**Kick-off: hand rehabilitation robotic glove, left hand**

After a stroke, many people go home with a hand that they can't open or close. They need hundreds of guided movements a day, and no therapist can be there for them. We want a powered glove that moves the digits for them. We plan 20,000 a year.

**The wearer**
- Palm about 85 mm wide; wrist 150 to 170 mm round.
- A helper must be able to put it on a limp hand. The palm stays free to feel and hold things.

**What it must do**
- Close and reopen all five digits: 160° summed over a finger's joints, 145° for the little finger, 80° for the thumb.
- Push with at least 1.5 N at each fingertip throughout closing.
- Move each joint at 30° a second.
- Let the helper leave out any digit, for instance to practise a pinch.

**Safety**
- No fault may load a joint with more than 0.35 N m.
- After a stop, a flat battery or an electrical fault, every digit is released within 2 s, without help from the controller.
- A snagged line must come free below 25 N.

**Limits**
- At most 250 g on the hand and 600 g for the whole set.
- Anything that needn't be on the hand may stand on a table up to 1 m away, within 140 × 105 × 60 mm, its line to the glove aside.
- Average draw 5.7 W; at least 1.4 hours on a charge.
- 100,000 closings. Parts that wear out sooner must be replaceable without cutting or resewing the glove.

**Connections**
- Charging at 5 V through USB Type-C.
- A 3.5 mm jack for our existing mirror glove, which the good hand wears to lead the weak one.

Processes and suppliers are open.

# The design

**What the hand asks for**

The long digits set the moment. A middle fingertip lies 103 mm from its knuckle, so 1.5 N there needs 0.155 N m. The same digit must also be drawn straight. Joint positions differ between wearers, so a rigid frame with its own pivots would need fitting to each hand. I use the wearer's bones as links and add only force.

**Air on the back, pump on the table**

Cords and winches are the obvious rival. A cord on the palm side runs about 11.5 mm from the joint, so it needs 0.155 / 0.0115 = 13 N. It would cross the palm that must stay free, and reopening would take a second set of cords. A bellows on the back of the digit does both jobs. Pressure lengthens it while the cloth beneath holds its ends back, so the digit curls; suction shortens it and pulls the digit straight.

The pump, three valves and battery weigh 62 + 40 + 72 = 174 g. On the hand they would use most of the 250 g, so they go in a table unit with a 1.2 m hose. The glove carries no wires.

**One bellows for a whole digit**

A bellows per joint would at least double the tubes. One per digit shares its motion among the joints and adapts to what the hand holds.

The folds are 18 mm across, about what knuckles 18 to 20 mm apart allow. In mid-wall they run from 9.9 to 17.3 mm, which gives a mean area of 149 mm². At 100 kPa that is 14.9 N. The axis lies 13 mm above cloth that is 1.5 mm thick, so the lever is 13.75 mm and the moment 0.205 N m, or 2.0 N at the fingertip. Folds 14 mm across would give 1.4 N and miss the target.

The folds are 0.7 mm silicone of Shore 80 A, in groups of four between plain necks 17 mm apart. The long digits have six groups and the little finger four. Compression moulding on a collapsing core lets steel set both faces of the wall and both sealing bores. The core must collapse because the folds are 16.6 mm wide inside and the necks only 9.2 mm.

**Holding thrust on soft cloth**

A free bellows would bow off the finger, so every neck sits in a holder: an anchor, clips and a tip fitting. With 23 clips in a glove we need 460,000 a year, so the holders are injection-moulded acetal. Pointed 2 mm studs pierce the cloth and are staked into backing plates that sink almost flush toward the skin.

At the 120 kPa pressure limit an anchor takes 17.9 N, 13 mm above its foot. Its heel reaches 11.5 mm back, so the front pair of studs carries about 17.9 × 13 / 11.5 = 20 N, or 3.2 MPa in each stud.

The anchor's eye is closed. A bought connector squeezes the neck's 1.4 mm wall to 1.1 mm inside it, which seals without a clamp. Clips and tip fitting are open to one side, so the bellows snaps in.

**A glove that opens flat**

The cloth is neoprene foam faced on both sides, 1.5 mm on the fingers and 2 mm at wrist and strap. It stretches over the joints. Most panels are cut flat; the wrap is stretched over a last. Each fingertip cap is a pad and a back, so the actuator can be staked from inside before the pad closes it.

A flap round the wrist and a strap through the thumb's web close with hook and loop. On a 145 mm wrist the flap runs past the whole 30 mm hook field. At 170 mm it still covers nearly 20 mm.

**Choosing digits by hand**

Five solenoid valves on the glove would add 75 g, wiring and up to 5 W. Five bought stopcocks need no power, and a lever along its tube plainly means open. Turned across, it opens its digit to the room; a two-way stopcock would keep the digit's air until someone turned it back. The plug's main bore is 3.2 mm across, wide enough that a lever left halfway lets the air out too. The fingers' four stand in two staggered rows, at least 25.4 mm apart, so their 25 mm levers clear each other.

The hose ends in a 64 × 44 × 17 mm distributor on the back of the wrist. Its ABS splitter feeds five silicone tubes. The thumb's leaves toward the elbow and turns back in a U.

**Air that lets go**

Two three-way valves swap the pump between blowing and sucking. Without current they connect the glove to the pump's inlet, so a stopped pump would lock suction in. A third valve, held open by its spring, therefore vents the glove whenever its coil is dead. The supply runs through two switches in series, since one may stick closed, and only pulses from the controller keep them on. The stop button shorts these pulses to ground, which cuts the supply in hardware. A watchdog apart from the controller opens the second switch within 0.3 s when the pulses stop, or when the vent valve stays powered against its command. A spring relief valve limits pressure to 120 kPa without any electronics.

The hose plug seals on an O-ring squeezed by 23%. Two latches hold it against 0.12 MPa × 48 mm² = 5.7 N of air and give way when the hose is pulled.

**The table unit**

Battery and pump lie at opposite ends, with the valves between them. A silicone sleeve cushions the pump; foam pads hold valves and battery. Both ABS shells are injection moulded with 2 mm walls and 2.5° of draft. The boards hang in the lid, so their leads and the sensor's tube have slack for it to swing open. The 7.4 V, 1.4 Ah pack holds 10.4 Wh.

**Building and mending**

Each actuator is assembled on the bench, laid in a nest and staked through the open cloth in one stroke. The pads are sewn on next, then tubes and distributor follow. In the unit, pump, valves and battery are clamped before the tubes and lid go on.

To change a bellows, unsnap its stem and necks, pull out the connector and draw the folded mouth out through the anchor. Stakes and seams stay shut.

**Against the brief**

- **Fit:** to be tested on wearers; the flap's overlap suits 150 to 170 mm. A helper must still draw each limp digit into a cap up to 65 mm deep; if trials show that this is too hard, the caps need an opening. Wrap and flap cover the heel of the hand and the ball of the thumb, and the 27 mm strap crosses the palm's lower half; the rest of the palm is free. That misses a free palm in part: strap and flap must shrink, or the buyer must say how much they may cover.
- **Travel:** to be tested, closing and reopening. The knuckle's 85° asks 13.75 × 1.48 = 20.4 mm of eight folds, plus the cloth's stretch.
- **Fingertip force:** 2.0 N with the digit straight, but missed toward the fist. The opening folds use up the thrust, and I estimate only 0.03 N m at the end. The folds must become softer; their wall and silicone have to be worked out and tested, since softer folds lean sooner and so load the joints more.
- **Speed:** missed with five digits open. They take about 165 cm³ of free air, and the pump averages some 35 cm³/s up to 100 kPa. That is 4.7 s, or about 20° a second. One digit alone should make 30°. Five need half as much flow again, so a pump of about 3.3 × 1.5 = 5.0 W that still stops at 130 kPa. Resting a third of the time, it makes as many closings an hour and keeps the average draw at 5.7 W.
- **Leaving digits out:** met, with a stopcock for each of the five.
- **Joint load:** to be rechecked once the folds are softer. Even with the relief valve stuck, the pump stops at 130 kPa: 19.4 N × 13.75 mm = 0.27 N m, and about 0.32 if the folds lean 3 mm off their line. Beyond about 4 mm they would pass 0.35.
- **Release in 2 s:** to be tested. I expect about one second through the vent valve, or 1 + 0.3 = 1.3 s where the watchdog has to act first. A digit that is shut off already stands open to the room.
- **Snagged line:** missed as drawn. I expect the plug to let go at 12 to 19 N, but only if the unit stands fast. At some 300 g it slides at about 3 N, so it needs a clamp to the table, and a hose caught midway needs a second release at the wrist; neither is in the model yet. At the wrist end two ribs behind the splitter, one on each side of the hose, take the pull. They are 1.2 mm wide, 5 mm long and 7.5 mm high, so 19 N bends each with 9.5 × 7.5 / 5 = 14 MPa at its foot. A single stop 1 mm wide would see 34 MPa, close to what ABS bears.
- **Mass:** estimated at 170 g on the hand and 500 g in all, so both targets are met on estimate; to be weighed.
- **Table unit:** met, 120 × 93.3 × 51 mm over socket, feet and keys, within 140 × 105 × 60 mm. The hose covers the 1 m.
- **Power:** to be tested. Pump and valves take 6.0 W blowing and 4.0 W sucking, which leaves 0.7 W for the electronics. The faster pump keeps to this average only with its rests.
- **Running time:** 10.4 / 5.7 = 1.8 hours, met at that draw. If the faster pump never rested, the draw would be 5.7 + 1.7 = 7.4 W and the time 1.4 hours, with nothing to spare.
- **Life:** to be tested on a dummy hand. The folds strain most on the outside of a bent knuckle, and on a digit that resists they begin to lean at about 70 kPa. For the bellows, replacement without cutting or resewing is met. Cloth, seams and staked holders can't be changed that way, so they must last all 100,000 closings.
- **Connections:** to be tested. Both sockets have openings in the unit's end wall, but the sockets themselves aren't drawn yet, and the mirror glove's signal has to be asked for.

**Next steps**

The model that follows has neither the softer folds nor the faster pump yet.

1. Time the release with each fault set up, and with a lever left halfway; this holds up production.
2. Settle the folds, then recheck joint load and life; this holds up production too.
3. Choose the faster pump, see that it fits the table unit and time all five digits with a sample before pumps are ordered.
4. Add the table clamp and the wrist release, and pull-test both; this holds up production too.

design.py (build123d, millimetres) builds the pieces and their assembly, and ends with product, the parts list, where each made piece names the folder of its shop programs. Its other words: bodies: what moves as one, the first standing still; joins: how the copies of a body hold; joints: a tree, each at 0 in the pose drawn; followers: pushed along until they touch; cables: drawn only; order: each copy with the way it comes from, and how far; show: about six seconds of the product at work; stands: false if it is held, hung or bolted down; mounted: what a wall, door or bench holds; slings: cloth or cord fast to two bodies; bends: pressed aside as the other moves; limbs: a latch, tab or flap that bends as part of its piece; yearly: how many are made in a year; spec: the ratings, loads, sizes and flows of such a product; drives: what moves each axis; tools: tool points with their payload. Part 1 of 3:

FILE: design.py
"""Pneumatic hand rehabilitation glove, left, worn palm up, with its pump unit."""

import functools
import math
from bisect import bisect
from collections import namedtuple
from itertools import accumulate, groupby

from build123d import *


X, Y, Z = Vector(1, 0, 0), Vector(0, 1, 0), Vector(0, 0, 1)
UP = (Align.CENTER, Align.CENTER, Align.MIN)

# ---------------------------------------------------------------- glove: x across the hand, y toward the fingers, z from its back
BACK_Z = 120  # the back of the glove above the table
CLOTH, WRAP, HOOK, TAPE = 1.5, 2, 1, 0.5  # orange neoprene; wrap and strap; hook tape; binding
BINDING_W, BINDING_SEAM = 6, 3.5
GLOVE = Location((0, 0, BACK_Z))

# A digit starts at its knuckle, on the outside of the back cloth. splay: from y toward the little finger; skew: the same for the knuckle's axis.
# anchor: the bellows' first clip; curl: the middle joint; mouth and length: the two ends of the cap; width, waist and depth: its section as worn.
# groups: of folds in its bellows; lean: the bellows' line against the digit's, about the tip.
Digit = namedtuple("Digit", "name x y z splay skew roll anchor curl mouth length width waist depth groups lean")
INDEX = Digit("Index", -24.5, 71, 0, -17, 0, 0, -12, 43.5, 40, 103, 25, 24.5, 21, 6, 0)
MIDDLE = Digit("Middle", -4.5, 81, 0, 0, 0, 0, -12, 43.5, 37.5, 103, 24.5, 23.5, 21, 6, 0)
RING = Digit("Ring", 15, 75, 0, 15.5, 0, 0, -12, 43.5, 37.5, 103, 23.5, 21.5, 20, 6, 0)
LITTLE = Digit("Little", 33, 72, 0, 42, 14, 0, -8, 30, 17.5, 74, 20.5, 20.5, 18, 4, 3)
THUMB = Digit("Thumb", -39.6, 12.4, 6.8, -37, -37, 46, -10, 50, 45, 104, 26, 27, 23, 6, 0)
FINGERS = (INDEX, MIDDLE, RING, LITTLE)
DIGITS = (THUMB, *FINGERS)
PAD_LONGER, WIDEST, SEAM_RISE, NAIL = 4.5, 0.45, 4.5, 5  # a finger's pad reaches further than its back; a cap's widest line, and its seam above that; its back curves up over NAIL
THUMB_SEAM_AT, THUMB_SEAM_SLANT = 41, 28  # the thumb's back runs on to the wrap's edge
THREAD_D, ZIGZAG, STITCH = 0.5, 2, 1.4

# Bellows: groups of round folds between plain necks, on the backs of the digits
FOLD_D, FOLDS, PITCH = 18, 4, 17
BELLOWS_BORE, BELLOWS_WALL, FOLD_R, BLEND = 9.2, 0.7, 0.67, 0.5  # every crest and trough is rounded, in the middle of the wall; BLEND rounds the other corners
STAND = 13  # from the cloth to the bellows' axis
NECK_D, NECK_L, BEAD_D, BEAD_L = 12, 6, 15, 1.5  # necks of twice the folds' wall, and a bead round the mouth
STEM_D, STEM_BORE, KNOB_D, KNOB_L = 7, 3, 11, 3  # the far end
BUNG_SHANK, BUNG_BARB, BUNG_L, BUNG_HEAD = 3.6, 4.2, 9, (6, 1)  # shuts the stem
CLIP_L, CLIP_W, CLIP_EDGE_R, CLIP_MOUTH, CLIP_PLAY = 5.6, 16, 0.4, 8.4, 0.1
CLIP_WALL, CLIP_HOLLOW = 2, (12, 4.6, 1)  # cores out a clip's foot
HEEL_W, HEEL_T, ANCHOR_HEEL, TIP_HEEL = 12, 2.4, 11.5, PITCH - CLIP_L / 2  # keep anchor and tip fitting from tipping
STUD_D, STUD_X, STUD_POINT, STAKE_D, STAKE_H = 2, 3.2, 0.4, 4, 0.6  # pointed studs in pairs under every holder, and their flush heads
CLIP_STUDS, ANCHOR_STUDS, TIP_STUDS = (0,), (-6.6, 0), (-10, 4)
BACKING, BACKING_GAP = (12, 6, 0.8), 0.8  # the plate inside the cloth, and what it leaves of the cloth's thickness
TIP_L, TIP_W, TIP_TOP, TIP_WALL, TIP_NOSE_R, TIP_EDGE_R = 12, 17, 8, 1.8, 34, 6.5
TIP_MOUTH = 6
INLET_SHANK, INLET_BARB, INLET_BARB_AT, INLET_NOSE, INLET_FLANGE = 9.8, 10.4, 1, (8.4, 2.5), (12, 1.2)  # the connector in a bellows' mouth
EYE_LAND, EYE_RELIEF = 2, 13  # the anchor's eye squeezes the neck over its land, and opens out round the barb
DRAFT = 1

# Wrist wrap. Rows: y, thumb-side edge, width of the back corner, width of the palm corner
WRAP_H, WRAP_WIDEST, WRAP_SPLIT = 34, 20, 6
WRAP_FROM, WRAP_TO, BINDING_END = -30, 46, -68
WRAP_ROWS = [(-36, -34, 20, 21), (-24, -34, 20, 21), (-12, -34, 22, 22), (0, -36.6, 25, 25), (16, -48.5, 25, 34), (34, -62.1, 25, 45), (52, -75.7, 25, 56)]

# Die-cut cloth. Its way: lengths, and bends as (inside radius, degrees). Its edges: distance along the way, one edge, the other edge
FLAP_AT, FLAP_TURN, FLAP_BOUND_FROM = (13, 0), -12, 48
FLAP_WAY = [18, (WRAP_H / 2 - 0.5, 180), 28, (70, 14), 10]
FLAP_EDGES = [(0, -33, 43.2), (9, -31.5, 45.1), (18, -29, 47), (30, -21, 52), (45, -13, 67), (60, -20, 52), (73, -31, 41), (85, -37, 34), (97, -39, 26), (107, -37, 19), (115, -33, 11.5), (121, -28, 3), (124.5, -22, -5), (126, -17, -10.5)]
WRAP_HOOK, WRAP_HOOK_AT, WRAP_HOOK_TILT = (30, 60, 3), (-10, 8, 33.9), -1  # the flap's loops close on it round wrists of 140 to 180
TONGUE_AT, TONGUE_TURN = (30, 0.5), 132
TONGUE_WAY = [42, (60, -5), 31]
TONGUE_EDGES = [(0, -3, 3), (1, -6.5, 6.5), (3.5, -10, 10), (8, -12.5, 12.5), (15, -13.5, 13.5), (40, -13.5, 13.5), (60, -12.5, 12.5), (78, -12, 12)]
PATCH, PATCH_AT = (25, 14, 3.5), 18
ROOT_FROM = 68  # the root's end on the tongue
ROOT_WAY = [15.5, (17, -175), 9]
ROOT_EDGES = [(0, -15, 15), (10, -13, 18), (22, -9, 20), (36, -2, 19), (52, 3, 19), (79, 2, 19)]

# Back panel and its four fingers, on the back of the hand
BACK_OUTLINE = [(-44, 46), (23, 46), (36, 53), (44.5, 67), (30, 78), (23, 73), (6, 77), (5.5, 80), (-14, 80), (-14, 73), (-33, 68), (-44, 58)]
STRIP_W = 17

# The wearer's hand. Rows: y, x0, x1, z0, z1, widest at, back corners, palm corners, hollow of the palm
HAND_ROWS = [(-46, -31, 23, 3, 32, 18, 17, 16, 16, 18, 0), (-24, -31.7, 24.5, 2.4, 31.7, 19, 18, 16, 16, 19, 0), (-6, -31.9, 28, 2.4, 31.7, 19, 21, 16, 16, 21, 0),
             (16, -43.5, 32.5, 2.6, 31.7, 19, 22, 16, 16, 31, 0), (36, -54, 37, 3, 31.5, 18, 22, 16, 16, 39, 1), (50, -53, 40.5, 3, 30.5, 17, 20, 15, 17, 36, 4),
             (64, -42, 44, 3, 28, 15, 14, 14, 18, 22, 5), (78, -35, 43, 3, 26.5, 14, 11, 12, 20, 15, 3), (90, -37, 33, 3, 25, 13, 10, 12, 22, 14, 1),
             (100, -37, 22, 4, 21.5, 12, 10, 12, 20, 14, 0), (105, -32, 16, 6.5, 17, 11.5, 9, 10, 14, 12, 0), (107, -27, 11, 10, 13, 11.5, 6, 6, 8, 8, 0)]
WEBS, LITTLE_WEB = (-60, -15, 6.5), 8  # where the fingers part, at the knuckles; the last from the little finger's
CREASE, THUMB_FREE = 0.05, 38

# Stopcocks and tubes
TUBE_D, TUBE_BORE, BARB_D, BARB_BORE, BARB_L = 6, 3.5, 4.4, 2.4, 7  # bores and barbs
COCK_D, COCK_PLUG_D, COCK_LOW, COCK_HIGH, LEVER_L, LEVER_H = 9, 6, 5, 8, 25, 5
COCK_RIM, LEVER_BLEND = (10, 1.2), 2.5  # round the barrel's foot; from the lever's hub into its wings
COCK_BORE = 3.2  # through the plug; wider than the ports, so that a lever left halfway joins them all
COCK_REACH = COCK_D / 2 + BARB_L + 0.5
COCK_ROWS, LITTLE_COCK = (5.5, 28), (23, 8)  # in two staggered rows, so that the stopcocks stand further apart than a lever is long; the little finger's x and turn
THUMB_COCK, THUMB_COCK_TURN = (-34, -35, 1), (-16, 30)
THUMB_LOOP = (-27, -73, -5)  # the thumb's branch turns back in a U
HOSE_DROP = [(12, -78, 88), (-8, -76, 44), (-42, -34, 9)]
FERRULE_L, FERRULE_T, CRIMP = 6.5, 0.4, 0.2  # on both ends of the hose
COIL_AT, COIL_R, COIL_TURNS, COIL_RISE = (-6, 22), 48.5, 3, 6.3  # the spare hose on the table

# Distributor: z away from the wrist, y toward the fingers
BOX_AT, BOX_W, BOX_L, BOX_H, BOX_CORNER, PORT_H = (4, -29), 64, 44, 17, 4, 9.5
BOX_BOWS = (70, 140, 70, 400)  # radii of its sides
BOX_WALL, BOX_FLOOR, BOX_RIM, BOX_SCREW = 1.6, 2, 2, (23.5, -11.5)
PORT_PITCH, SPLITTER_W, SPLITTER_H, SPLITTER_L, SPLITTER_WALL = 14.5, 51, 8, 7, 1.2
DIRECTOR_H, DIRECTOR_W, LID_STEP = 0.35, 0.6, 1.2  # the ridge that melts in the weld, and the step that sets the lid
NIPPLE_D, NIPPLE_BARB, NIPPLE_BORE = 4, 0.3, 1.9
FRONT_PORTS, REAR_PORTS = [k * PORT_PITCH for k in (1.5, 0.5, -0.5, -1.5)], [PORT_PITCH, -PORT_PITCH]

# ---------------------------------------------------------------- pump unit: x along it, z from the table
UNIT = Pos(-6, 144) * Rot(0, 0, -23)
UNIT_L, UNIT_W, UNIT_R, UNIT_TOP, RIM = 120, 86, 14, 50, 2
FOOT_H, FOOT_D, FEET, SEAM, WALL, LIP, RIB = 2, 10, (72, 58), 32, 2, 2, 1.2
SHELL_DRAFT, PIN_DRAFT, PLAY = 2.5, 0.6, 0.15
PANEL_T, KEY_D, KEY_PITCH, KEY_Y, KEY_PROUD = 1, 13, 24, 17, 1
DISPLAY, DISPLAY_Y, WINDOW = (50.3, 19), -7, (57, 25, 3)  # four digits of 0.56 inch
FLOOR, DECK = FOOT_H + WALL, UNIT_TOP - PANEL_T - WALL

# Pan-head tapping screws, ISO 7049: shank, length, head, pilot, clear hole, boss
Screw = namedtuple("Screw", "d length head head_h pilot clear boss")
LARGE, SMALL = Screw(2.9, 9.5, 5.5, 2.4, 2.3, 3.2, 6), Screw(2.2, 6.5, 4.2, 1.8, 1.7, 2.5, 4.6)
SHELL_SCREWS, SHELL_JOINT, WELL_D = (97, 65), 38, 6.4

# Pump, valves and battery
PUMP_AT, MOTOR_D, MOTOR_L, PUMP_D, PUMP_L, PUMP_PORT = (-31, -6, 19.5), 24.4, 30, 27, 24, 6.5
SLEEVE_D, SLEEVE_BORE, SLEEVE_L, SADDLE_Y, SADDLE_W, SADDLE_SPAN, SQUEEZE = 28.5, 23.5, 16, -21, 10, 38, 0.2
VALVE_X, VALVE_Y, VALVE_W, VALVE_H, COIL_L, VALVE_HEAD, SIDE_PORT = (-9.5, 10.5), -2, 13, 15, 20, 10, 5
PIPE_D, PIPE_BORE, STUB_D, STUB_BARB, STUB_BORE, STUB_L = 5, 2.5, 3.2, 0.2, 1.8, 6  # silicone tube 2.5 x 5 on barbed nipples
AIR_Z, TEE_Y, TEE_REACH, LOOP_Y, LOOP_R = 30, -4, 8.5, 35, 10
RELIEF_D, RELIEF_L = 8, 14  # the relief valve's spring case
VENT_COIL, VENT_HEAD = (15, 11), (6, 6.5)  # the vent valve lies across, before the other two: length and width of its frame; diameter and length of its head
SENSOR_BEND, SENSOR_SAG = 7, 11  # the sensor's tube: its first bend, and the height of its loop's bottom
BAR, BAR_CORNER, VALVE_PAD = (33, 8, 1.5), 2, (10, 8, 2)
BATTERY, BATTERY_X = (37, 53, 19), 38  # two 18500 cells side by side
CHOCK, CHOCKS = (10, RIB, FLOOR, FLOOR + 7), (-24, -18, 18, 24)  # ribs under the battery's inner side
PAD, PAD_FITTED, CLAMP, CLAMP_SPAN = (10, 50, 2), 1.4, (10, 74, 2), 64
VENTS, VENT, VENT_PITCH, VENT_AT = 5, (1.6, 14), 4, (0, 28)

# Hose coupling; the seal is an O-ring 5.5 x 1.5, squeezed 23% and put in with silicone grease
SOCKET_BORE, SOCKET_D, FLANGE_D, FLANGE_T, SOCKET_DEPTH, SNOUT_L = 7.8, 11.6, 16, 1.6, 11.5, 5.5
RING_BORE, RING_CORD, RING_AT, NOSE_PLAY = 5.5, 1.5, 7.5, 0.1
PLUG_D, PLUG_L, PLUG_BORE, GRIP_D, GRIP_RIBS, GRIP_PITCH = 8, 24, 3.2, 12, 4, 3  # the ribbed grip lies behind the latches
CATCH, CATCH_AT, LEAD_IN, LET_GO = 0.6, 1.8, 30, 55  # the bead on the socket's snout: its height, where it falls back, and its two slopes
LATCH_W, LATCH_T, LATCH_ROOT, LATCH_GAP, LATCH_PLAY = 5, 1.6, (9, 11.7), 0.4, 0.25  # two latches let go at about 11 N, with the greased ring at 12 to 19; 120 kPa pushes with 6 N

# Boards, in the unit's x and y
BOARD_T, SWITCH_H, KEY_GAP, KEY_FOOT_D = 1.6, 5, 0.5, 20
CONTROL_Z, CONTROL_EDGES, CONTROL_HOLES = 38.9, (-54, -19, 35, 27.4), [(-50, -15), (31, -15), (-12, 8), (12, 8)]
POWER_Z, POWER_EDGES, POWER_HOLES = 34.5, (14.5, -27, 57.5, 27), [(18.5, -21.5), (53.5, -22.5), (53.5, 22.5)]  # its parts hang under it
POWER_TAB, POWER_EAR = (1, 32), (10, 12.5)  # carry the sockets out to the wall, and the sensor out past the battery
USB_X, USB_Y, USB_OPENING = 56.2, -9, (9.6, 3.9)  # USB Type-C
JACK_X, JACK_Y, JACK_OPENING, JACK_PEGS, PEG_D = 51.4, 8, (6, 6.2), (4.8, -2.2), 1.5  # 3.5 mm jack
SENSOR_XY, SENSOR, SENSOR_PORT = (19.5, -33), (7.5, 7.5, 4.4), (3.3, 5.5)  # MPXH6250AC6U
PUMP_PLUG, VALVE_PLUG, BATTERY_PLUG, RIBBON_PLUG, RIBBON_HEAD = (42.5, -21.5), (29.2, -23.5), (24, 21.5), (40, 23.5), (31.5, 1)


# ================================================================ shapes of cloth and flesh
def even(rows, count):
    """Rows at even steps, on curves that pass through the given ones and never overshoot them."""
    steps = [math.hypot(b[0] - a[0], max(abs(v - u) for u, v in zip(a[1:5], b[1:5]))) for a, b in zip(rows, rows[1:])]
    rates = [[(v - u) / h for u, v in zip(a, b)] for a, b, h in zip(rows, rows[1:], steps)]
    slopes = [rates[0], *([2 * p * q / (p + q) if p * q > 0 else 0 for p, q in zip(a, b)] for a, b in zip(rates, rates[1:])), rates[-1]]
    run, out = [0, *accumulate(steps)], []
    for s in (run[-1] * i / (count - 1) for i in range(count)):
        k = min(bisect(run, s), len(steps)) - 1
        t, h = (s - run[k]) / steps[k], steps[k]
        out.append([(1 + 2 * t) * (1 - t) ** 2 * a + t * (1 - t) ** 2 * h * p + t * t * (3 - 2 * t) * b + t * t * (t - 1) * h * q
                    for a, b, p, q in zip(rows[k], rows[k + 1], slopes[k], slopes[k + 1])])
    return out


def spaced(points, count):
    """So many points at even distances along a run of points."""
    run = [0, *accumulate((b - a).length for a, b in zip(points, points[1:]))]
    spots = [(min(bisect(run, s), len(run) - 1) - 1, s) for s in (run[-1] * i / (count - 1) for i in range(count))]
    return [points[k] + (points[k + 1] - points[k]) * ((s - run[k]) / (run[k + 1] - run[k])) for k, s in spots]


def oval(y, x0, x1, z0, z1, mid, back_left, back_right, pad_right, pad_left, hollow=0):
    """A section across y: four quarter ellipses of the given widths, widest at mid, with flats between them."""
    corners = [(x1 - pad_right, pad_right, z1 - mid), (x0 + pad_left, pad_left, z1 - mid), (x0 + back_left, back_left, mid - z0), (x1 - back_right, back_right, mid - z0)]
    rim = [Vector(x + a * math.cos(t), y, mid + b * math.sin(t)) for k, (x, a, b) in enumerate(corners) for t in ((k + i / 24) * math.pi / 2 for i in range(25))]
    points = [p - Vector(0, 0, hollow * (p.Z > mid) * math.exp(-((p.X - 4) / 17) ** 2)) for p in spaced(rim, 37)[:-1]]
    return Wire([Edge.make_spline(points, periodic=True, parameters=list(range(37)))])


def frame(d):
    """A digit's place on the glove: y along it, z toward its pad."""
    return Pos(d.x, d.y, d.z) * Rot(0, 0, -d.splay) * Rot(0, d.roll, 0)


def digit_rows(d, inset):
    """Sections of a digit in its cap, so far under the cap's outside."""
    mid, dome = WIDEST * d.depth, d.width / 2
    shaft = even([(0, d.waist / 2), (d.mouth, d.waist / 2), (d.mouth + 12, d.waist / 2 - 0.3), (d.length - dome - 6, dome), (d.length - dome, dome)], 15)
    rows = [(s, half - inset, 1, 1) for s, half in shaft]
    for turn in (math.radians(a) for a in (11, 24, 40, 55, 68, 78, 85)):
        short = (dome - inset) * (1 - math.sin(turn))
        rows.append((d.length - inset - short, (dome - inset) * math.cos(turn), math.cos(turn), math.sqrt(1 - max(1 - short / (NAIL - inset), 0) ** 2)))
    return [(s, -half, half, mid - (mid - inset) * back, mid + (d.depth - mid - inset) * pad, mid, *[half * (1 - 0.3 * back)] * 2, *[half * 0.97] * 2) for s, half, pad, back in rows]


@functools.cache
def digit_body(d, inset):
    return Solid.make_loft([oval(*row) for row in digit_rows(d, inset)])


@functools.cache
def wrap_body(inset):
    """The thumb side of the wrist and the ball of the thumb, so far under the wrap's outside."""
    rows = even(WRAP_ROWS, 14)
    lean = [math.hypot(1, (b[1] - a[1]) / (b[0] - a[0])) for a, b in zip([rows[0], *rows], [*rows[1:], rows[-1]])]
    return Solid.make_loft([oval(y, x + inset * k, WRAP_SPLIT + 22, inset, WRAP_H - inset, WRAP_WIDEST, back - inset * k, 12, 12, pad - inset * k) for (y, x, back, pad), k in zip(rows, lean)])


def lying(way, thick, s, u, w):
    """Where a point of a flat pattern lies once it is bent: s along its way, u across, w above its underside."""
    x = z = turn = 0
    for leg in [*way, math.inf]:
        if isinstance(leg, tuple):
            side, run = math.copysign(1, leg[1]), bend_length(leg, thick)
            r, after = side * leg[0] + thick * (side > 0), turn + math.radians(leg[1]) * min(s / run, 1)
            x, z, turn = x + r * (math.sin(after) - math.sin(turn)), z - r * (math.cos(after) - math.cos(turn)), after
        else:
            run = leg
            x, z = x + min(s, run) * math.cos(turn), z + min(s, run) * math.sin(turn)
        s -= run
        if s <= 0:
            return Vector(x - w * math.sin(turn), u, z + w * math.cos(turn))


def bend_length(bend, thick):
    return abs(math.radians(bend[1])) * (bend[0] + thick / 2)


def pattern_rows(edges, count=44):
    return even(edges, count)


def draped(way, edges, thick):
    """A flat pattern, bent along its way."""
    return Solid.make_loft([Wire.make_polygon([lying(way, thick, s, u, w) for u, w in ((a, 0), (b, 0), (b, thick), (a, thick))]) for s, a, b in pattern_rows(edges)])


def beyond(y, slant=0):
    """All that lies past y, behind a plane that is turned by slant about z."""
    return Pos(0, y, 0) * Rot(0, 0, -slant) * Solid.make_box(300, 200, 200, Plane(origin=(-150, 0, -100)))


def between(x0, x1, y0, y1):
    return Solid.make_box(x1 - x0, y1 - y0, 100, Plane(origin=(x0, y0, -30)))


# ================================================================ the wearer's hand
def reach_of(d):
    """What moves with a digit's knuckle: the flesh past it, between its neighbours."""
    if d is THUMB:
        return Pos(d.x, d.y) * Rot(0, 0, -d.splay) * between(-30, 23, 0, 120)
    k = FINGERS.index(d)
    little = Pos(LITTLE.x, LITTLE.y) * Rot(0, 0, -LITTLE.skew) * Pos(-LITTLE_WEB, 0)
    if d is LITTLE:
        return little * between(CREASE, 80, 0, 120)
    return between(WEBS[k] + CREASE, WEBS[k + 1], d.y, 200) if d is not RING else between(WEBS[k] + CREASE, 80, d.y, 200).cut(little * between(0, 90, -20, 150))


@functools.cache
def palm_body():
    return Solid.make_loft([oval(*row) for row in even(HAND_ROWS, 26)])


def make_hand():
    with BuildPart() as part:
        add(palm_body())
        for d in DIGITS:
            add(Pos(0.1, -CREASE) * reach_of(d), mode=Mode.SUBTRACT)
        add(Pos(-0.2, 0) * between(WEBS[1] - 1, 60, MIDDLE.y, 200), mode=Mode.SUBTRACT)
    return part.part


def first_bone(d):
    with BuildPart() as part:
        add(digit_body(d, CLOTH + 0.05))
        add(beyond(d.curl - CREASE), mode=Mode.SUBTRACT)
        if d is THUMB:
            add(beyond(THUMB_FREE), mode=Mode.INTERSECT)
        add(frame(d).inverse() * palm_body())
        add(frame(d).inverse() * reach_of(d), mode=Mode.INTERSECT)
    return part.part


def last_bones(d):
    with BuildPart() as part:
        add(digit_body(d, CLOTH + 0.05))
        add(beyond(d.curl), mode=Mode.INTERSECT)
    return part.part


# ================================================================ cloth
def seam_height(d):
    return WIDEST * d.depth + SEAM_RISE


def panel_mouth(d, side):
    """Where a cap's pad (1) or back (-1) begins, and the slant of that edge."""
    if d is THUMB:
        return (d.mouth, 0) if side > 0 else (THUMB_SEAM_AT, THUMB_SEAM_SLANT)
    return d.mouth - PAD_LONGER * (side > 0), 0


def panel(d, side):
    """A cap is a pad and a back, cut flat and zigzag-sewn round the tip; each is drawn as the digit stretches it."""
    with BuildPart() as part:
        add(digit_body(d, 0))
        add(beyond(*panel_mouth(d, side)), mode=Mode.INTERSECT)
        add(digit_body(d, CLOTH), mode=Mode.SUBTRACT)
        split(bisect_by=Plane.XY.offset(seam_height(d)), keep=Keep.TOP if side > 0 else Keep.BOTTOM)
    return part.part


def make_thumb_cap():
    return panel(THUMB, 1)


def make_thumb_cap_back():
    return panel(THUMB, -1)


def make_index_cap():
    return panel(INDEX, 1)


def make_index_cap_back():
    return panel(INDEX, -1)


def make_middle_cap():
    return panel(MIDDLE, 1)


def make_middle_cap_back():
    return panel(MIDDLE, -1)


def make_ring_cap():
    return panel(RING, 1)


def make_ring_cap_back():
    return panel(RING, -1)


def make_little_cap():
    return panel(LITTLE, 1)


def make_little_cap_back():
    return panel(LITTLE, -1)


def flat_cloth(outline):
    with BuildPart() as part:
        with BuildSketch():
            Polygon(*outline, align=None)
        extrude(amount=CLOTH, dir=(0, 0, 1))
    return part.part


def strip_outline(d):
    """A finger of the back panel, from behind the knuckle to the cap's mouth."""
    right, left = (tuple((frame(d) * Pos(side * STRIP_W / 2, d.mouth - 0.2)).position)[:2] for side in (1, -1))
    b = BACK_OUTLINE
    return {INDEX: [b[10], b[9], b[8], (-16, 96), right, left, (-38, 86)],
            MIDDLE: [b[8], b[7], (5, 100), right, left, (-16, 96)],
            RING: [b[6], b[5], (29, 88), right, left, (5, 100), b[7]],
            LITTLE: [b[4], b[3], right, left]}[d]


def make_back_panel():
    return flat_cloth(BACK_OUTLINE)


def make_index_strip():
    return flat_cloth(strip_outline(INDEX))


def make_middle_strip():
    return flat_cloth(strip_outline(MIDDLE))


def make_ring_strip():
    return flat_cloth(strip_outline(RING))


def make_little_strip():
    return flat_cloth(strip_outline(LITTLE))


def wrap_band(outside, inside, y0, y1):
    with BuildPart() as part:
        add(wrap_body(outside))
        add(between(-100, WRAP_SPLIT, y0, y1), mode=Mode.INTERSECT)
        add(wrap_body(inside), mode=Mode.SUBTRACT)
    return part.part


def make_wrist_wrap():
    return wrap_band(0, WRAP, WRAP_FROM, WRAP_TO)


def make_cuff_binding():
    return wrap_band(-TAPE / 2, TAPE, WRAP_FROM, WRAP_FROM + BINDING_W)


def make_palm_binding():
    with BuildPart() as part:
        add(wrap_band(-TAPE / 2, TAPE, WRAP_TO - BINDING_W, WRAP_TO))
        add(Solid.make_box(100, 100, 20, Plane(origin=(BINDING_END, 0, -3))), mode=Mode.SUBTRACT)
    return part.part


FLAP = Pos(*FLAP_AT) * Rot(0, 0, FLAP_TURN) * Pos(-FLAP_WAY[0], 0)
HOOK_FIELD = Pos(*WRAP_HOOK_AT) * Rot(0, WRAP_HOOK_TILT, 0)
TONGUE = Pos(*TONGUE_AT, WRAP_H + 2 * HOOK + WRAP) * Rot(0, 0, TONGUE_TURN)
ROOT = TONGUE * Pos(lying(TONGUE_WAY, WRAP, ROOT_FROM, 0, WRAP)) * Rot(0, -TONGUE_WAY[1][1], 0)


def behind_split():
    """The back of the wrist that the wrap covers, in the flap's own frame."""
    return FLAP.inverse() * Solid.make_box(60, 200, 10, Plane(origin=(WRAP_SPLIT - 60, -100, -4)))


def make_wrist_flap():
    with BuildPart() as part:
        add(draped(FLAP_WAY, FLAP_EDGES, WRAP))
        add(behind_split(), mode=Mode.SUBTRACT)
    return part.part


def flap_rim(inset):
    """Points of the flap's flat pattern, so far inside its edge: from the little finger's side round its end and back."""
    rows = [row for row in even(FLAP_EDGES, 120) if row[0] >= FLAP_BOUND_FROM]
    rim = spaced([Vector(s, a) for s, a, _ in rows] + [Vector(s, b) for s, _, b in rows[::-1]], 49)
    return [p + (after - before).normalized().rotate(Axis.Z, 90) * inset for p, before, after in zip(rim, [rim[0], *rim], [*rim[1:], rim[-1]])]


def make_flap_binding():
    """Tape folded over the flap's edge."""
    lip = BINDING_W - 1.5
    fold = [(-TAPE, -TAPE), (lip, -TAPE), (lip, 0), (0, 0), (0, WRAP), (lip, WRAP), (lip, WRAP + TAPE), (-TAPE, WRAP + TAPE)]
    sections = []
    for p, q in zip(flap_rim(0), flap_rim(lip)):
        edge = lying(FLAP_WAY, WRAP, p.X, p.Y, 0)
        inward, up = (lying(FLAP_WAY, WRAP, q.X, q.Y, 0) - edge).normalized(), lying(FLAP_WAY, WRAP, p.X, p.Y, 1) - edge
        sections.append(Wire.make_polygon([edge + inward * i + up * w for i, w in fold]))
    with BuildPart() as part:
        add(Solid.make_loft(sections))
    return part.part


def hook_patch(length, width, corner):
    with BuildPart() as part:
        with BuildSketch():
            RectangleRounded(length, width, corner)
        extrude(amount=HOOK)
    return part.part


def make_wrap_hook():
    return hook_patch(*WRAP_HOOK)


def make_strap_hook():
    return hook_patch(*PATCH)


def make_strap_tongue():
    with BuildPart() as part:
        add(draped(TONGUE_WAY, TONGUE_EDGES, WRAP))
    return part.part


def make_strap_root():
    with BuildPart() as part:
        add(draped(ROOT_WAY, ROOT_EDGES, WRAP))
    return part.part


# ================================================================ actuators
BEAD_AT = -CLIP_L / 2  # the bead lies on the anchor's back
MOUTH_AT = BEAD_AT - BEAD_L  # a bellows' open end, from the anchor's middle
TIP_BACK = -CLIP_L / 2  # the tip fitting's back wall, from the last station
KNOB_AT = TIP_BACK + TIP_WALL + CLIP_PLAY
KNOB_END = KNOB_AT + KNOB_L
CREST_R, TROUGH_R = (FOLD_D - BELLOWS_WALL) / 2, (BELLOWS_BORE + BELLOWS_WALL) / 2  # to the middle of the wall


def fold_bends(group, face):
    """The roundings of one group on the wall's outer (1) or inner (-1) face: r and y of the centre, and the radius, negative in a trough."""
    step = (PITCH - NECK_L) / FOLDS / 2
    return [((TROUGH_R, CREST_R)[k % 2] - side * FOLD_R, group * PITCH + NECK_L / 2 + k * step, side * FOLD_R + face * BELLOWS_WALL / 2) for k in range(2 * FOLDS + 1) for side in [(-1, 1)[k % 2]]]


def blend(d, y, side):
    """A corner's rounding that touches the diameter d: 1 a shoulder, -1 a root."""
    return d / 2 - side * BLEND, y, side * BLEND


def folded(bends, start, end):
    """A body of revolution from start to end along y, with straight flanks between its roundings."""
    bends = [(Vector(r, y), radius) for r, y, radius in bends]
    flanks = [(b - a).normalized().rotate(Axis.Z, -math.degrees(math.acos((ra - rb) / (b - a).length))) for (a, ra), (b, rb) in zip(bends, bends[1:])]
    with BuildPart() as part:
        with BuildSketch():
            with BuildLine():
                at = Line((0, start), (bends[0][0].X + bends[0][1], start)) @ 1
                for (centre, radius), before, after in zip(bends, [X, *flanks], [*flanks, X]):
                    Line(at, centre + before * radius)
                    at = ThreePointArc(*(centre + way * radius for way in (before, (before + after).normalized(), after))) @ 1
                Polyline(at, (at.X, end), (0, end), (0, start))
            make_face()
        revolve(axis=Axis.Y)
    return part.part


def bellows_body(groups):
    """The outside: bead, thick necks with the folds between them, stem and knob."""
    tip, shoulder = groups * PITCH, NECK_L / 2 - 2 * BLEND
    bends = [blend(BEAD_D, BEAD_AT - BLEND, 1), blend(NECK_D, BEAD_AT + BLEND, -1)]
    for group in range(groups):
        bends += [blend(NECK_D, group * PITCH + shoulder, 1), *fold_bends(group, 1), blend(NECK_D, (group + 1) * PITCH - shoulder, 1)]
    stem = [blend(STEM_D, tip + TIP_BACK + CLIP_PLAY, -1), blend(STEM_D, tip + KNOB_AT - BLEND / 2, -1), blend(KNOB_D, tip + KNOB_AT + 1.5 * BLEND, 1)]
    return folded(bends[:-2] + stem, MOUTH_AT, tip + KNOB_END)


def bellows_room(groups, past=1):
    """The inside, run on past both ends. The last flank thickens toward the stem."""
    tip, bends = groups * PITCH, [bend for group in range(groups) for bend in fold_bends(group, -1)]
    return folded([*bends[:-1], blend(STEM_BORE, tip - NECK_L / 2 - BLEND, -1)], MOUTH_AT - past, tip + KNOB_END + past)


def bellows(groups):
    """Moulded straight and in one piece, on a core that is held at both ends. Its knob pulls the tip fitting."""
    with BuildPart() as part:
        add(bellows_body(groups))
        add(bellows_room(groups), mode=Mode.SUBTRACT)
    return part.part


def make_bellows():
    return bellows(MIDDLE.groups)


def make_little_bellows():
    return bellows(LITTLE.groups)


def station(d, k):
    """The middle of a digit's neck number k, on the bellows' axis; 0 is at the anchor, and the last in the tip fitting."""
    return frame(d) * Pos(0, d.anchor + d.groups * PITCH, -STAND) * Rot(0, 0, d.lean) * Pos(0, (k - d.groups) * PITCH)


def studs(rows, staked):
    """Moulded with a point, which pierces the cloth; the point is then staked flat into the backing plate's countersink."""
    r, top = STUD_D / 2, STAND + BACKING_GAP + BACKING[2]
    head, point = (r * r + r * end + end * end for end in (STAKE_D / 2, STUD_POINT / 2))
    end = (STAKE_D / 2, top) if staked else (STUD_POINT / 2, top - STAKE_H + STAKE_H * head / point)
    stud = revolved([(r, STAND - 0.3), (r, top - STAKE_H), end])
    return [Pos(side * STUD_X, y) * stud for y in rows for side in (-1, 1)]


def stud_rows(d, k):
    return ANCHOR_STUDS if k == 0 else TIP_STUDS if k == d.groups else CLIP_STUDS


BACKINGS = [(d, k, y) for d in DIGITS for k in range(d.groups + 1) for y in stud_rows(d, k)]


def make_backing_plate():
    """It clamps the cloth to a holder's foot, and sinks into the neoprene until it lies flush toward the skin."""
    length, width, thick = BACKING
    bore, sink = STUD_D / 2 + CLIP_PLAY / 2, STAKE_H * (1 - CLIP_PLAY / (STAKE_D - STUD_D))
    with BuildPart() as part:
        with BuildSketch():
            SlotOverall(length, width)
        extrude(amount=thick, taper=3)
        fillet(part.edges().group_by(Axis.Z)[-1], 0.3)
        hole = revolved([(bore, 0), (bore, thick - sink), (STAKE_D / 2, thick)])
        add([Pos(side * STUD_X, 0) * hole for side in (-1, 1)], mode=Mode.SUBTRACT)
    return part.part


def holder(mouth=0):
    """A block, round on top, with a seat for the bellows' neck and a cored foot."""
    with BuildPart() as part:
        with BuildSketch(Plane.XZ):
            Circle(CLIP_W / 2)
            Rectangle(CLIP_W, STAND, align=(Align.CENTER, Align.MIN))
            with Locations((0, STAND - CLIP_WALL - CLIP_HOLLOW[1] / 2)):
                RectangleRounded(*CLIP_HOLLOW, mode=Mode.SUBTRACT)
            Circle(NECK_D / 2 + CLIP_WALL - CLIP_PLAY)
            Circle(NECK_D / 2, mode=Mode.SUBTRACT)
            if mouth:
                side = [(0, mouth / 2), (NECK_D / 2, mouth / 2), (CLIP_W / 2, mouth / 2 + 0.8)]
                Polygon(*[(x, -y) for x, y in side], *side[::-1], align=None, mode=Mode.SUBTRACT)
        extrude(amount=CLIP_L / 2, both=True, taper=DRAFT / 2)
        fillet([edge for end in (0, -1) for edge in part.faces().sort_by(Axis.Y)[end].outer_wire().edges()], CLIP_EDGE_R)
    return part.part


def make_clip(staked=True):
    """A C on two studs; the bellows' neck snaps in from the side."""
    with BuildPart() as part:
        add(holder(CLIP_MOUTH))
        add(studs(CLIP_STUDS, staked))
    return part.part


def make_anchor(staked=True):
    """The first holder takes the thrust, and its heel keeps it from tipping. Its eye is closed: it is the ferrule that squeezes the bellows' neck on the connector."""
    eye, relief = NECK_D / 2, EYE_RELIEF / 2
    with BuildPart() as part:
        with BuildSketch(Plane.XZ) as heel:
            with Locations((0, STAND - HEEL_T / 2)):
                Rectangle(HEEL_W, HEEL_T)
        for reach in (ANCHOR_HEEL, -CLIP_L / 2):
            extrude(heel.sketch, amount=reach, taper=DRAFT / 2)
        fillet([e for e in part.edges() if e.center().Y < 1 - ANCHOR_HEEL and e.length < 2 * HEEL_T], 3)
        add(holder())
        with BuildSketch():
            Polygon((0, -CLIP_L / 2), (relief, -CLIP_L / 2), (eye, -EYE_LAND), (0, -EYE_LAND), align=None)
            Polygon((0, CLIP_PLAY), (eye - CLIP_PLAY, CLIP_PLAY), (relief, INLET_BARB_AT), (relief + CLIP_PLAY, CLIP_L / 2), (0, CLIP_L / 2), align=None)
        revolve(axis=Axis.Y, mode=Mode.SUBTRACT)
        add(studs(ANCHOR_STUDS, staked))
    return part.part


def tip_outline(inset):
    """The hood seen from the side, so far under its outside."""
    top, back, foot = inset - FOLD_D / 2, TIP_BACK + inset, STAND - inset
    with BuildSketch() as outline:
        with BuildLine():
            Polyline((TIP_BACK + TIP_TOP - inset / 2, top), (back, top), (back, foot), (TIP_BACK + TIP_L - inset, foot))
            RadiusArc((TIP_BACK + TIP_L - inset, foot), (TIP_BACK + TIP_TOP - inset / 2, top), TIP_NOSE_R)
        make_face()
    return Plane.YZ * outline.sketch


def tip_pocket():
    """The room for the knob and the way in for the stem, both open to one side."""
    with BuildPart() as room:
        extrude(Pos(TIP_WALL - TIP_W / 2, 0) * tip_outline(TIP_WALL), amount=TIP_W, dir=X, taper=-DRAFT)
        with BuildSketch(Plane.XZ):
            with Locations((TIP_WALL - TIP_W / 2 + 0.1, TIP_WALL - FOLD_D / 2 - 0.3)):
                RectangleRounded(2 * TIP_W, 3 * STAND, TIP_EDGE_R - TIP_WALL, align=Align.MIN)
        extrude(amount=TIP_L, both=True, mode=Mode.INTERSECT)
        with BuildSketch(Plane.XZ.offset(0.5 - TIP_BACK)):
            Polygon((0, -TIP_MOUTH / 2), (STEM_D / 2, -TIP_MOUTH / 2 - 0.1), (TIP_W / 2 + 1, -STEM_D / 2 - 0.5), (TIP_W / 2 + 1, STEM_D / 2 + 0.5), (STEM_D / 2, TIP_MOUTH / 2 + 0.1), (0, TIP_MOUTH / 2), align=None)
        extrude(amount=-TIP_WALL - 1)
    return room.part


def tip_seat(past=1):
    return Plane((0, TIP_BACK + TIP_WALL + 0.5, 0), z_dir=-Y).location * Solid.make_cylinder(STEM_D / 2 + CLIP_PLAY / 2, TIP_WALL + 0.5 + past)


def make_tip_fitting(staked=True):
    """A hood over the bellows' knob: the stem snaps into its back wall, which the bellows pushes and pulls. It bears on its nose, and studs hold its heel down."""
    with BuildPart() as part:
        extrude(tip_outline(0), amount=TIP_W / 2, both=True, taper=DRAFT)
        with BuildSketch(Plane.XZ):
            with Locations((0, -FOLD_D / 2 - 0.1)):
                RectangleRounded(TIP_W - 0.2, 3 * STAND, TIP_EDGE_R, align=(Align.CENTER, Align.MIN))
        extrude(amount=TIP_L + 2, both=True, mode=Mode.INTERSECT)
        with BuildSketch(Plane.YZ):
            with Locations((TIP_BACK + 1, STAND)):
                Rectangle(TIP_HEEL + TIP_BACK + 1, HEEL_T, align=Align.MAX)
        extrude(amount=HEEL_W / 2, both=True, taper=DRAFT / 2)
        add([tip_pocket(), tip_seat()], mode=Mode.SUBTRACT)
        add(studs(TIP_STUDS, staked))
    return part.part


def make_bung():
    """Its shank stretches the stem's bore by a fifth, and its barb opens inside the last fold; the hood stands before its head."""
    (head, thick), shank = BUNG_HEAD, BUNG_SHANK / 2
    with BuildPart() as part:
        with BuildSketch():
            Polygon((0, -BUNG_L), (STEM_BORE / 2 - 0.2, -BUNG_L), (BUNG_BARB / 2, 2.6 - BUNG_L), (shank, 2.6 - BUNG_L), (shank, 0), (head / 2, 0), (head / 2, thick), (0, thick), align=None)
        revolve(axis=Axis.Y)
    return part.part


# ================================================================ stopcocks and tubes
def barb(plane, start):
    """A hose barb along the plane's z, from start."""
    with BuildPart() as part:
        with BuildSketch(Plane.XZ):
            Polygon((0, 0), (BARB_D / 2 - 0.3, 0), (BARB_D / 2 - 0.3, start + BARB_L - 3), (BARB_D / 2, start + BARB_L - 3), (TUBE_BORE / 2 - 0.1, start + BARB_L), (0, start + BARB_L), align=None)
        revolve(axis=Axis.Z)
    return plane.location * part.part


def make_connector():
    """Its shank squeezes the neck's 1.4 wall to 1.1 in the anchor's eye. Its large barb stretches the neck by 13% and locks it before the eye's land; its small barb takes the tube."""
    (flange, thick), (nose, lead), shank = INLET_FLANGE, INLET_NOSE, INLET_SHANK / 2
    with BuildPart() as part:
        with BuildSketch():
            Polygon((0, MOUTH_AT - thick), (flange / 2, MOUTH_AT - thick), (flange / 2, MOUTH_AT), (shank, MOUTH_AT), (shank, INLET_BARB_AT - 0.2), (INLET_BARB / 2, INLET_BARB_AT),
                    (nose / 2, INLET_BARB_AT + lead), (nose / 2 - 0.8, INLET_BARB_AT + lead), (nose / 2 - 0.9, MOUTH_AT + 0.5), (0, MOUTH_AT + 0.5), align=None)
        revolve(axis=Axis.Y)
        add(barb(Plane.XZ.offset(-MOUTH_AT), thick + 0.5))
        Cylinder(BARB_BORE / 2, 2 * PITCH, rotation=(90, 0, 0), mode=Mode.SUBTRACT)
    return part.part


def make_stopcock_body():
    with BuildPart() as part:
        with Locations((0, 0, (COCK_LOW - COCK_HIGH) / 2)):
            Cylinder(COCK_D / 2, COCK_LOW + COCK_HIGH)
        with Locations((0, 0, COCK_LOW - COCK_RIM[1])):
            Cylinder(COCK_RIM[0] / 2, COCK_RIM[1], align=UP)
        add([barb(plane, COCK_REACH - BARB_L) for plane in (Plane.XZ, Plane.ZX)])
        Cylinder(COCK_PLUG_D / 2, 30, mode=Mode.SUBTRACT)
        Cylinder(BARB_BORE / 2, 2 * COCK_REACH, rotation=(90, 0, 0), mode=Mode.SUBTRACT)
        Cylinder(BARB_BORE / 2, COCK_D, rotation=(0, -90, 0), align=UP, mode=Mode.SUBTRACT)  # to the room
    return part.part


def make_stopcock_plug():
    """Drawn open. A quarter turn shuts off the distributor's tube, and its T bore opens the digit's to the room."""
    top = -COCK_HIGH - 0.1
    with BuildPart() as part:
        with BuildSketch(Plane.XY.offset(top)) as lever:
            Circle(COCK_D / 2 + 0.3)
            SlotOverall(LEVER_L, 3, rotation=90)
            fillet([v for v in lever.vertices() if 1 < abs(v.Y) < COCK_D], LEVER_BLEND)
        extrude(amount=-LEVER_H)
        fillet(part.edges().group_by(Axis.Z)[0], 0.8)
        with BuildSketch(Plane.XY.offset(top)):
            Circle(COCK_PLUG_D / 2 - 0.02)
        extrude(amount=COCK_LOW + COCK_HIGH + 0.2)
        with Locations((0, 0, COCK_LOW + 0.1)):
            Cone(COCK_PLUG_D / 2 + 0.5, COCK_PLUG_D / 2 - 0.3, 1.2, align=UP)
        with Locations((0, 0, top - LEVER_H)):
            Cylinder(2.4, 2 * (LEVER_H - 1), mode=Mode.SUBTRACT)
        Cylinder(COCK_BORE / 2, COCK_D, rotation=(90, 0, 0), mode=Mode.SUBTRACT)
        Cylinder(BARB_BORE / 2, COCK_D, rotation=(0, 90, 0), align=UP, mode=Mode.SUBTRACT)
    return part.part


def stopcock(d):
    if d is THUMB:
        return Pos(*THUMB_COCK) * Rot(0, 0, THUMB_COCK_TURN[0]) * Rot(0, THUMB_COCK_TURN[1], 0)
    k = FINGERS.index(d)
    x, turn = LITTLE_COCK if d is LITTLE else (BOX_AT[0] - FRONT_PORTS[k], 0)
    return Pos(x, COCK_ROWS[k % 2], -PORT_H) * Rot(0, 0, turn)


BOX = Pos(*BOX_AT) * Rot(0, 180, 0)
SPLITTER = BOX * Pos(0, -SPLITTER_L / 2, PORT_H)
LID = SPLITTER * Pos(0, -DIRECTOR_H)
IN_BOX = (BOX_L - SPLITTER_L) / 2


def port(place, at, way):
    """Where a tube ends on a nipple, and the way that it leaves."""
    return Axis(at, way).located(place)


def cock_port(d, side):
    return port(stopcock(d), (0, side * (COCK_REACH - BARB_L), 0), (0, side, 0))


def front_port(k):
    return port(SPLITTER, (FRONT_PORTS[k], SPLITTER_L + 0.5, 0), (0, 1, 0))


def rear_port(k):
    return port(LID, (REAR_PORTS[k], -SPLITTER_WALL - 0.5, 0), (0, -1, 0))


def tube(way, d=TUBE_D, bore=TUBE_BORE):
    """Silicone tube, cut to length and laid along its way."""
    with BuildPart() as part:
        with BuildSketch(Plane(way @ 0, z_dir=way % 0)):
            Circle(d / 2)
            Circle(bore / 2, mode=Mode.SUBTRACT)
        sweep(path=way)
    return part.part


def straight(a, b):
    return Edge.make_line(a.position, b.position)


def curved(a, b, held, via=()):
    """From one port to another: straight where the tube is held, and a free curve between."""
    start, end = a.position + a.direction * held[0], b.position + b.direction * held[1]
    with BuildLine() as way:
        Line(a.position, start)
        Spline(start, *via, end, tangents=(a.direction, -b.direction))
        Line(end, b.position)
    return way.wire()


def make_short_branch():
    return tube(straight(front_port(0), cock_port(INDEX, -1)))


def make_long_branch():
    return tube(straight(front_port(1), cock_port(MIDDLE, -1)))


def make_little_branch():
    return tube(curved(front_port(3), cock_port(LITTLE, -1), (IN_BOX, BARB_L)))


def make_thumb_branch():
    return tube(curved(rear_port(0), cock_port(THUMB, -1), (IN_BOX, BARB_L), [THUMB_LOOP]))


def feed_tube(d):
    return tube(curved(cock_port(d, 1), port(station(d, 0), (0, MOUTH_AT - INLET_FLANGE[1] - 0.5, 0), (0, -1, 0)), (BARB_L, BARB_L)))


def make_thumb_tube():
    return feed_tube(THUMB)


def make_index_tube():
    return feed_tube(INDEX)


def make_middle_tube():
    return feed_tube(MIDDLE)


def make_ring_tube():
    return feed_tube(RING)


def make_little_tube():
    return feed_tube(LITTLE)


def hose_ends():
    return rear_port(1).located(GLOVE), port(UNIT * COUPLING, (0, 0, PLUG_L + 0.5), (0, 0, 1))


def make_ferrule():
    """Crimped on the hose behind the barb, so that a pull on the hose frees the plug, and not the hose."""
    bore, outside = TUBE_D / 2, TUBE_D / 2 + FERRULE_T
    with BuildPart() as part:
        for mode, r, start in ((Mode.ADD, outside, -0.5), (Mode.SUBTRACT, bore, 0)):
            add(revolved([(r, start), (r, 1), (r - CRIMP, 1.5), (r - CRIMP, 3.5), (r, 4), (r, FERRULE_L - 0.5)]), mode=mode)
        Cylinder(NIPPLE_D / 2 + NIPPLE_BARB + 0.05, FERRULE_L, mode=Mode.SUBTRACT)
    return part.part


def make_hose():
    """1.2 m, from the wrist down to a coil on the table and on to the plug."""
    wrist, plug = hose_ends()
    coil = [(COIL_AT[0] - COIL_R * math.cos(turn * math.tau), COIL_AT[1] + COIL_R * math.sin(turn * math.tau), TUBE_D / 2 + 0.3 + turn * COIL_RISE) for turn in (k / 8 for k in range(8 * COIL_TURNS + 1))]
    points = [wrist.position + wrist.direction * IN_BOX, *HOSE_DROP, *coil, plug.position + plug.direction * BARB_L]
    curve = Edge.make_spline([Vector(p) for p in points], tangents=(wrist.direction, -plug.direction), scale=False)
    return tube(Wire([Edge.make_line(wrist.position, points[0]), *(curve.trim(k / 16, (k + 1) / 16) for k in range(16)), Edge.make_line(points[-1], plug.position)]))


# ================================================================ distributor
def revolved(points):
    """The solid inside (radius, z) points."""
    with BuildPart() as part:
        with BuildSketch(Plane.XZ):
            Polygon((0, points[0][1]), *points, (0, points[-1][1]), align=None)
        revolve(axis=Axis.Z)
    return part.part


def post(d, z0, z1, at=(0, 0), draft=PIN_DRAFT):
    """A boss or a core pin that is d across at its free end z1, and thicker at z0."""
    with BuildPart() as part:
        with BuildSketch(Plane.XY.offset(z1)):
            with Locations(at):
                Circle(d / 2)
        extrude(amount=z0 - z1, taper=-draft)
    return part.part


def pilot(s, mouth, floor, at):
    """The cored hole for a tapping screw: of the pilot's size a third of the screw's length in from the mouth."""
    way = math.copysign(1, floor - mouth)
    return post(s.pilot - 2 * (abs(floor - mouth) - s.length / 3) * math.tan(math.radians(PIN_DRAFT)), mouth - way, floor, at)


def rib(length, width, z0, z1, at=(0, 0)):
    """A rib of the given size at its free edge z1, and thicker at z0."""
    grow = 2 * abs(z1 - z0) * math.tan(math.radians(PIN_DRAFT))
    with BuildPart() as part:
        for z, more in ((z0, grow), (z1, 0)):
            with BuildSketch(Plane.XY.offset(z)):
                with Locations(at):
                    Rectangle(length + more, width + more)
        loft()
    return part.part


def box_body(inset, top, lean=SHELL_DRAFT, bottom=BOX_FLOOR):
    """Four bowed sides, so far under the cover's outside; the wrist's is the flattest."""
    shrink = (top - bottom) * math.tan(math.radians(lean))
    with BuildPart() as part:
        for k, (radius, reach) in enumerate(zip(BOX_BOWS, (BOX_W / 2, BOX_L / 2) * 2)):
            side = revolved([(radius - inset, bottom), (radius - inset - shrink, top)])
            add(Rot(0, 0, 90 * k) * Pos(reach - radius, 0) * Rot(0, 0, 180) * side, mode=Mode.INTERSECT if k else Mode.ADD)
        fillet([e for e in part.edges() if abs((e @ 0).Z - (e @ 1).Z) > 0.1], BOX_CORNER - inset)
    return part.part

def tube_slots(width, round_top):
    """The six slots in the cover's wall, up to the tubes' axis."""
    spread = PORT_H * math.tan(math.radians(3))
    with BuildPart() as slots:
        for ports, side in ((FRONT_PORTS, 1), (REAR_PORTS, -1)):
            with BuildSketch(Plane.XZ.offset(-side * (BOX_L / 2 - 6))):
                with Locations(*[(x, PORT_H) for x in ports]):
                    Polygon((-width / 2 - spread, -PORT_H), (width / 2 + spread, -PORT_H), (width / 2, 0), (-width / 2, 0), align=None)
                    Circle(TUBE_D / 2 + PLAY, mode=Mode.ADD if round_top else Mode.SUBTRACT)
            extrude(amount=-side * 10)
    return slots.part


def box_screws():
    return [(side * BOX_SCREW[0], BOX_SCREW[1]) for side in (1, -1)]


def make_distributor_cover():
    ceiling = BOX_H - BOX_WALL - 0.4
    with BuildPart() as part:
        add(box_body(0, BOX_H))
        fillet(part.edges().group_by(Axis.Z)[-1], 0.7)
        add(box_body(BOX_RIM, BOX_H, 0, BOX_H - 0.4), mode=Mode.SUBTRACT)
        add(box_body(BOX_WALL, ceiling), mode=Mode.SUBTRACT)
        add(tube_slots(TUBE_D + 2 * PLAY, True), mode=Mode.SUBTRACT)
        add([post(SMALL.boss, ceiling, BOX_FLOOR + BOX_WALL, at) for at in box_screws()])
        add([pilot(SMALL, BOX_FLOOR + BOX_WALL, ceiling, at) for at in box_screws()], mode=Mode.SUBTRACT)
        add([rib(1, SPLITTER_L, ceiling, PORT_H + SPLITTER_H / 2 + PLAY, (x, 0)) for x in REAR_PORTS])
    return part.part


def box_wells():
    """Pockets that sink the screws' heads under the base."""
    return [post(SMALL.head + 0.6, -1, BOX_FLOOR, at, SHELL_DRAFT) for at in box_screws()]


def make_distributor_base():
    seat, nest = PORT_H - SPLITTER_H / 2, (SPLITTER_W + 2 * PLAY, SPLITTER_L + SPLITTER_WALL + DIRECTOR_H + 2 * PLAY)
    middle = (0, -(SPLITTER_WALL + DIRECTOR_H) / 2)
    with BuildPart() as part:
        add(box_body(0, PORT_H))
        add(box_body(BOX_WALL, PORT_H, -DRAFT), mode=Mode.SUBTRACT)
        add(tube_slots(TUBE_D, False), mode=Mode.INTERSECT)
        split(bisect_by=Plane.XY.offset(PORT_H - 2.3), keep=Keep.BOTTOM)
        add(box_body(0, BOX_FLOOR, 0, 0))
        add([rib(nest[0] + 3, 1, BOX_FLOOR, PORT_H, middle), rib(1, nest[1] + 3, BOX_FLOOR, PORT_H, middle)])
        add([rib(RIB, 5, BOX_FLOOR, PORT_H, (x + side * 5.5, middle[1] - nest[1] / 2 - 2.5)) for x in REAR_PORTS for side in (-1, 1)])  # take the hose's pull
        add(rib(*nest, PORT_H + 1, seat, middle), mode=Mode.SUBTRACT)
        add([post(SMALL.head + 3.2, BOX_FLOOR, BOX_FLOOR + BOX_WALL, at) for at in box_screws()])
        add(box_wells(), mode=Mode.SUBTRACT)
        with Locations(*box_screws()):
            Cylinder(SMALL.clear / 2, BOX_H, mode=Mode.SUBTRACT)
        with Locations((0, 12)), GridLocations(PORT_PITCH, 7, 3, 2):  # for the thread, between the tubes
            Cylinder(0.8, 3 * BOX_FLOOR, mode=Mode.SUBTRACT)
    return part.part


def nipple(start):
    """(radius, z) of a moulded hose barb whose tube ends half a millimetre past start."""
    end = start + BARB_L + 0.5
    return [(NIPPLE_D / 2, start), (NIPPLE_D / 2, end - 3.1), (NIPPLE_D / 2 + NIPPLE_BARB, end - 3), (NIPPLE_D / 2 - 0.05, end)]


def nipples(ports, start, side):
    return [Plane((x, start, 0), z_dir=(0, side, 0)).location * revolved([(NIPPLE_D / 2, -0.2), *nipple(0)[1:]]) for x in ports]


def roofed(y, side):
    """What lies behind a face at y that leans both ways from the parting."""
    lean = side * SPLITTER_H * math.tan(math.radians(DRAFT))
    with BuildPart() as part:
        with BuildSketch(Plane.YZ):
            Polygon((y, 0), (y - lean, SPLITTER_H), (y - side * 20, SPLITTER_H), (y - side * 20, -SPLITTER_H), (y - lean, -SPLITTER_H), align=None)
        extrude(amount=SPLITTER_W, both=True)
    return part.part


def splitter_body(inset):
    with BuildPart() as part:
        with BuildSketch(Plane.XZ):
            SlotOverall(SPLITTER_W - 2 * inset, SPLITTER_H - 2 * inset)
        extrude(amount=inset - SPLITTER_L, taper=DRAFT)
    return part.part


def nipple_bores(ports, start, side):
    """Cored from inside the splitter, along side * y."""
    length = SPLITTER_WALL + LID_STEP + BARB_L + 0.5
    return [Plane((x, start, 0), z_dir=(0, side, 0)).location * Solid.make_cone(NIPPLE_BORE / 2 + 0.12, NIPPLE_BORE / 2, length) for x in ports]


def front_bores():
    return nipple_bores(FRONT_PORTS, SPLITTER_L - SPLITTER_WALL - 1, 1)


def rear_bores():
    return nipple_bores(REAR_PORTS, LID_STEP, -1)


def make_splitter():
    with BuildPart() as part:
        add(splitter_body(0))
        add(roofed(SPLITTER_L, 1), mode=Mode.INTERSECT)
        add(splitter_body(SPLITTER_WALL), mode=Mode.SUBTRACT)
        add(nipples(FRONT_PORTS, SPLITTER_L, 1))
        add(front_bores(), mode=Mode.SUBTRACT)
    return part.part


def make_splitter_lid():
    """Welded on by ultrasound: the horn bears on its flat back, its step sets it in the splitter, and the ridge round it melts into the rim. It is drawn standing on that ridge."""
    with BuildPart() as part:
        with BuildSketch(Plane.XZ):
            SlotOverall(SPLITTER_W, SPLITTER_H)
        extrude(amount=SPLITTER_WALL, taper=DRAFT)
        with BuildSketch(Plane.XZ):
            SlotOverall(SPLITTER_W - SPLITTER_WALL + DIRECTOR_W, SPLITTER_H - SPLITTER_WALL + DIRECTOR_W)
            SlotOverall(SPLITTER_W - SPLITTER_WALL - DIRECTOR_W, SPLITTER_H - SPLITTER_WALL - DIRECTOR_W, mode=Mode.SUBTRACT)
        extrude(amount=-DIRECTOR_H, taper=35)
        with BuildSketch(Plane.XZ):
            SlotOverall(SPLITTER_W - 2 * (SPLITTER_WALL + PLAY / 2), SPLITTER_H - 2 * (SPLITTER_WALL + PLAY / 2))
        extrude(amount=-LID_STEP, taper=3)
        add(nipples(REAR_PORTS, -SPLITTER_WALL, -1))
        add(rear_bores(), mode=Mode.SUBTRACT)
    return part.part


# ================================================================ pump unit: shells
def corners(span):
    return [(x * span[0] / 2, y * span[1] / 2) for y in (-1, 1) for x in (-1, 1)]


def shell_body(z, inset=0, edge=0, start=SEAM):
    """The unit's shape from the seam to z, so far under its outside."""
    with BuildPart() as part:
        with BuildSketch(Plane.XY.offset(start)):
            RectangleRounded(UNIT_L - 2 * inset, UNIT_W - 2 * inset, UNIT_R - inset)
        extrude(amount=z - start, taper=SHELL_DRAFT)
        if edge:
            fillet(part.edges().group_by(Axis.Z)[-1 if z > start else 0], edge)
    return part.part


def wall_openings(side):
    """Hose socket, USB socket and jack: notches in both shells, open toward the seam. side: -1 the bottom's, 1 the top's."""
    usb_z, jack_z = POWER_Z - 1.6, POWER_Z - 2.8
    with BuildPart() as openings:
        with BuildSketch(Plane.XZ.offset(UNIT_W / 2 - WALL - 1.5)):
            with Locations((VALVE_X[0], AIR_Z)):
                Circle(SOCKET_D / 2 + PLAY)
                if side < 0:
                    Trapezoid(SOCKET_D + 2 * PLAY, 6, 92, align=(Align.CENTER, Align.MIN))
        extrude(amount=WALL + 3)
        with BuildSketch(Plane.YZ.offset(UNIT_L / 2 - WALL - 1.5)):
            with Locations((USB_Y, usb_z)):
                RectangleRounded(*USB_OPENING, 0.9)
            with Locations((JACK_Y, jack_z)):
                RectangleRounded(*JACK_OPENING, 0.9)
            if side < 0:
                with Locations((USB_Y, SEAM + LIP / 2), (JACK_Y, SEAM + LIP / 2)):
                    Rectangle(USB_OPENING[0] + 1.4, LIP)
        extrude(amount=WALL + 3)
    return openings.part


SADDLE_SCREWS = [(PUMP_AT[0] + side * SADDLE_SPAN / 2, SADDLE_Y) for side in (-1, 1)]
BAR_SCREW = (sum(VALVE_X) / 2, VALVE_Y)
CLAMP_SCREWS = [(BATTERY_X, side * CLAMP_SPAN / 2) for side in (-1, 1)]
BAR_Z, CLAMP_Z = FLOOR + VALVE_H + PAD_FITTED, FLOOR + BATTERY[2] + PAD_FITTED
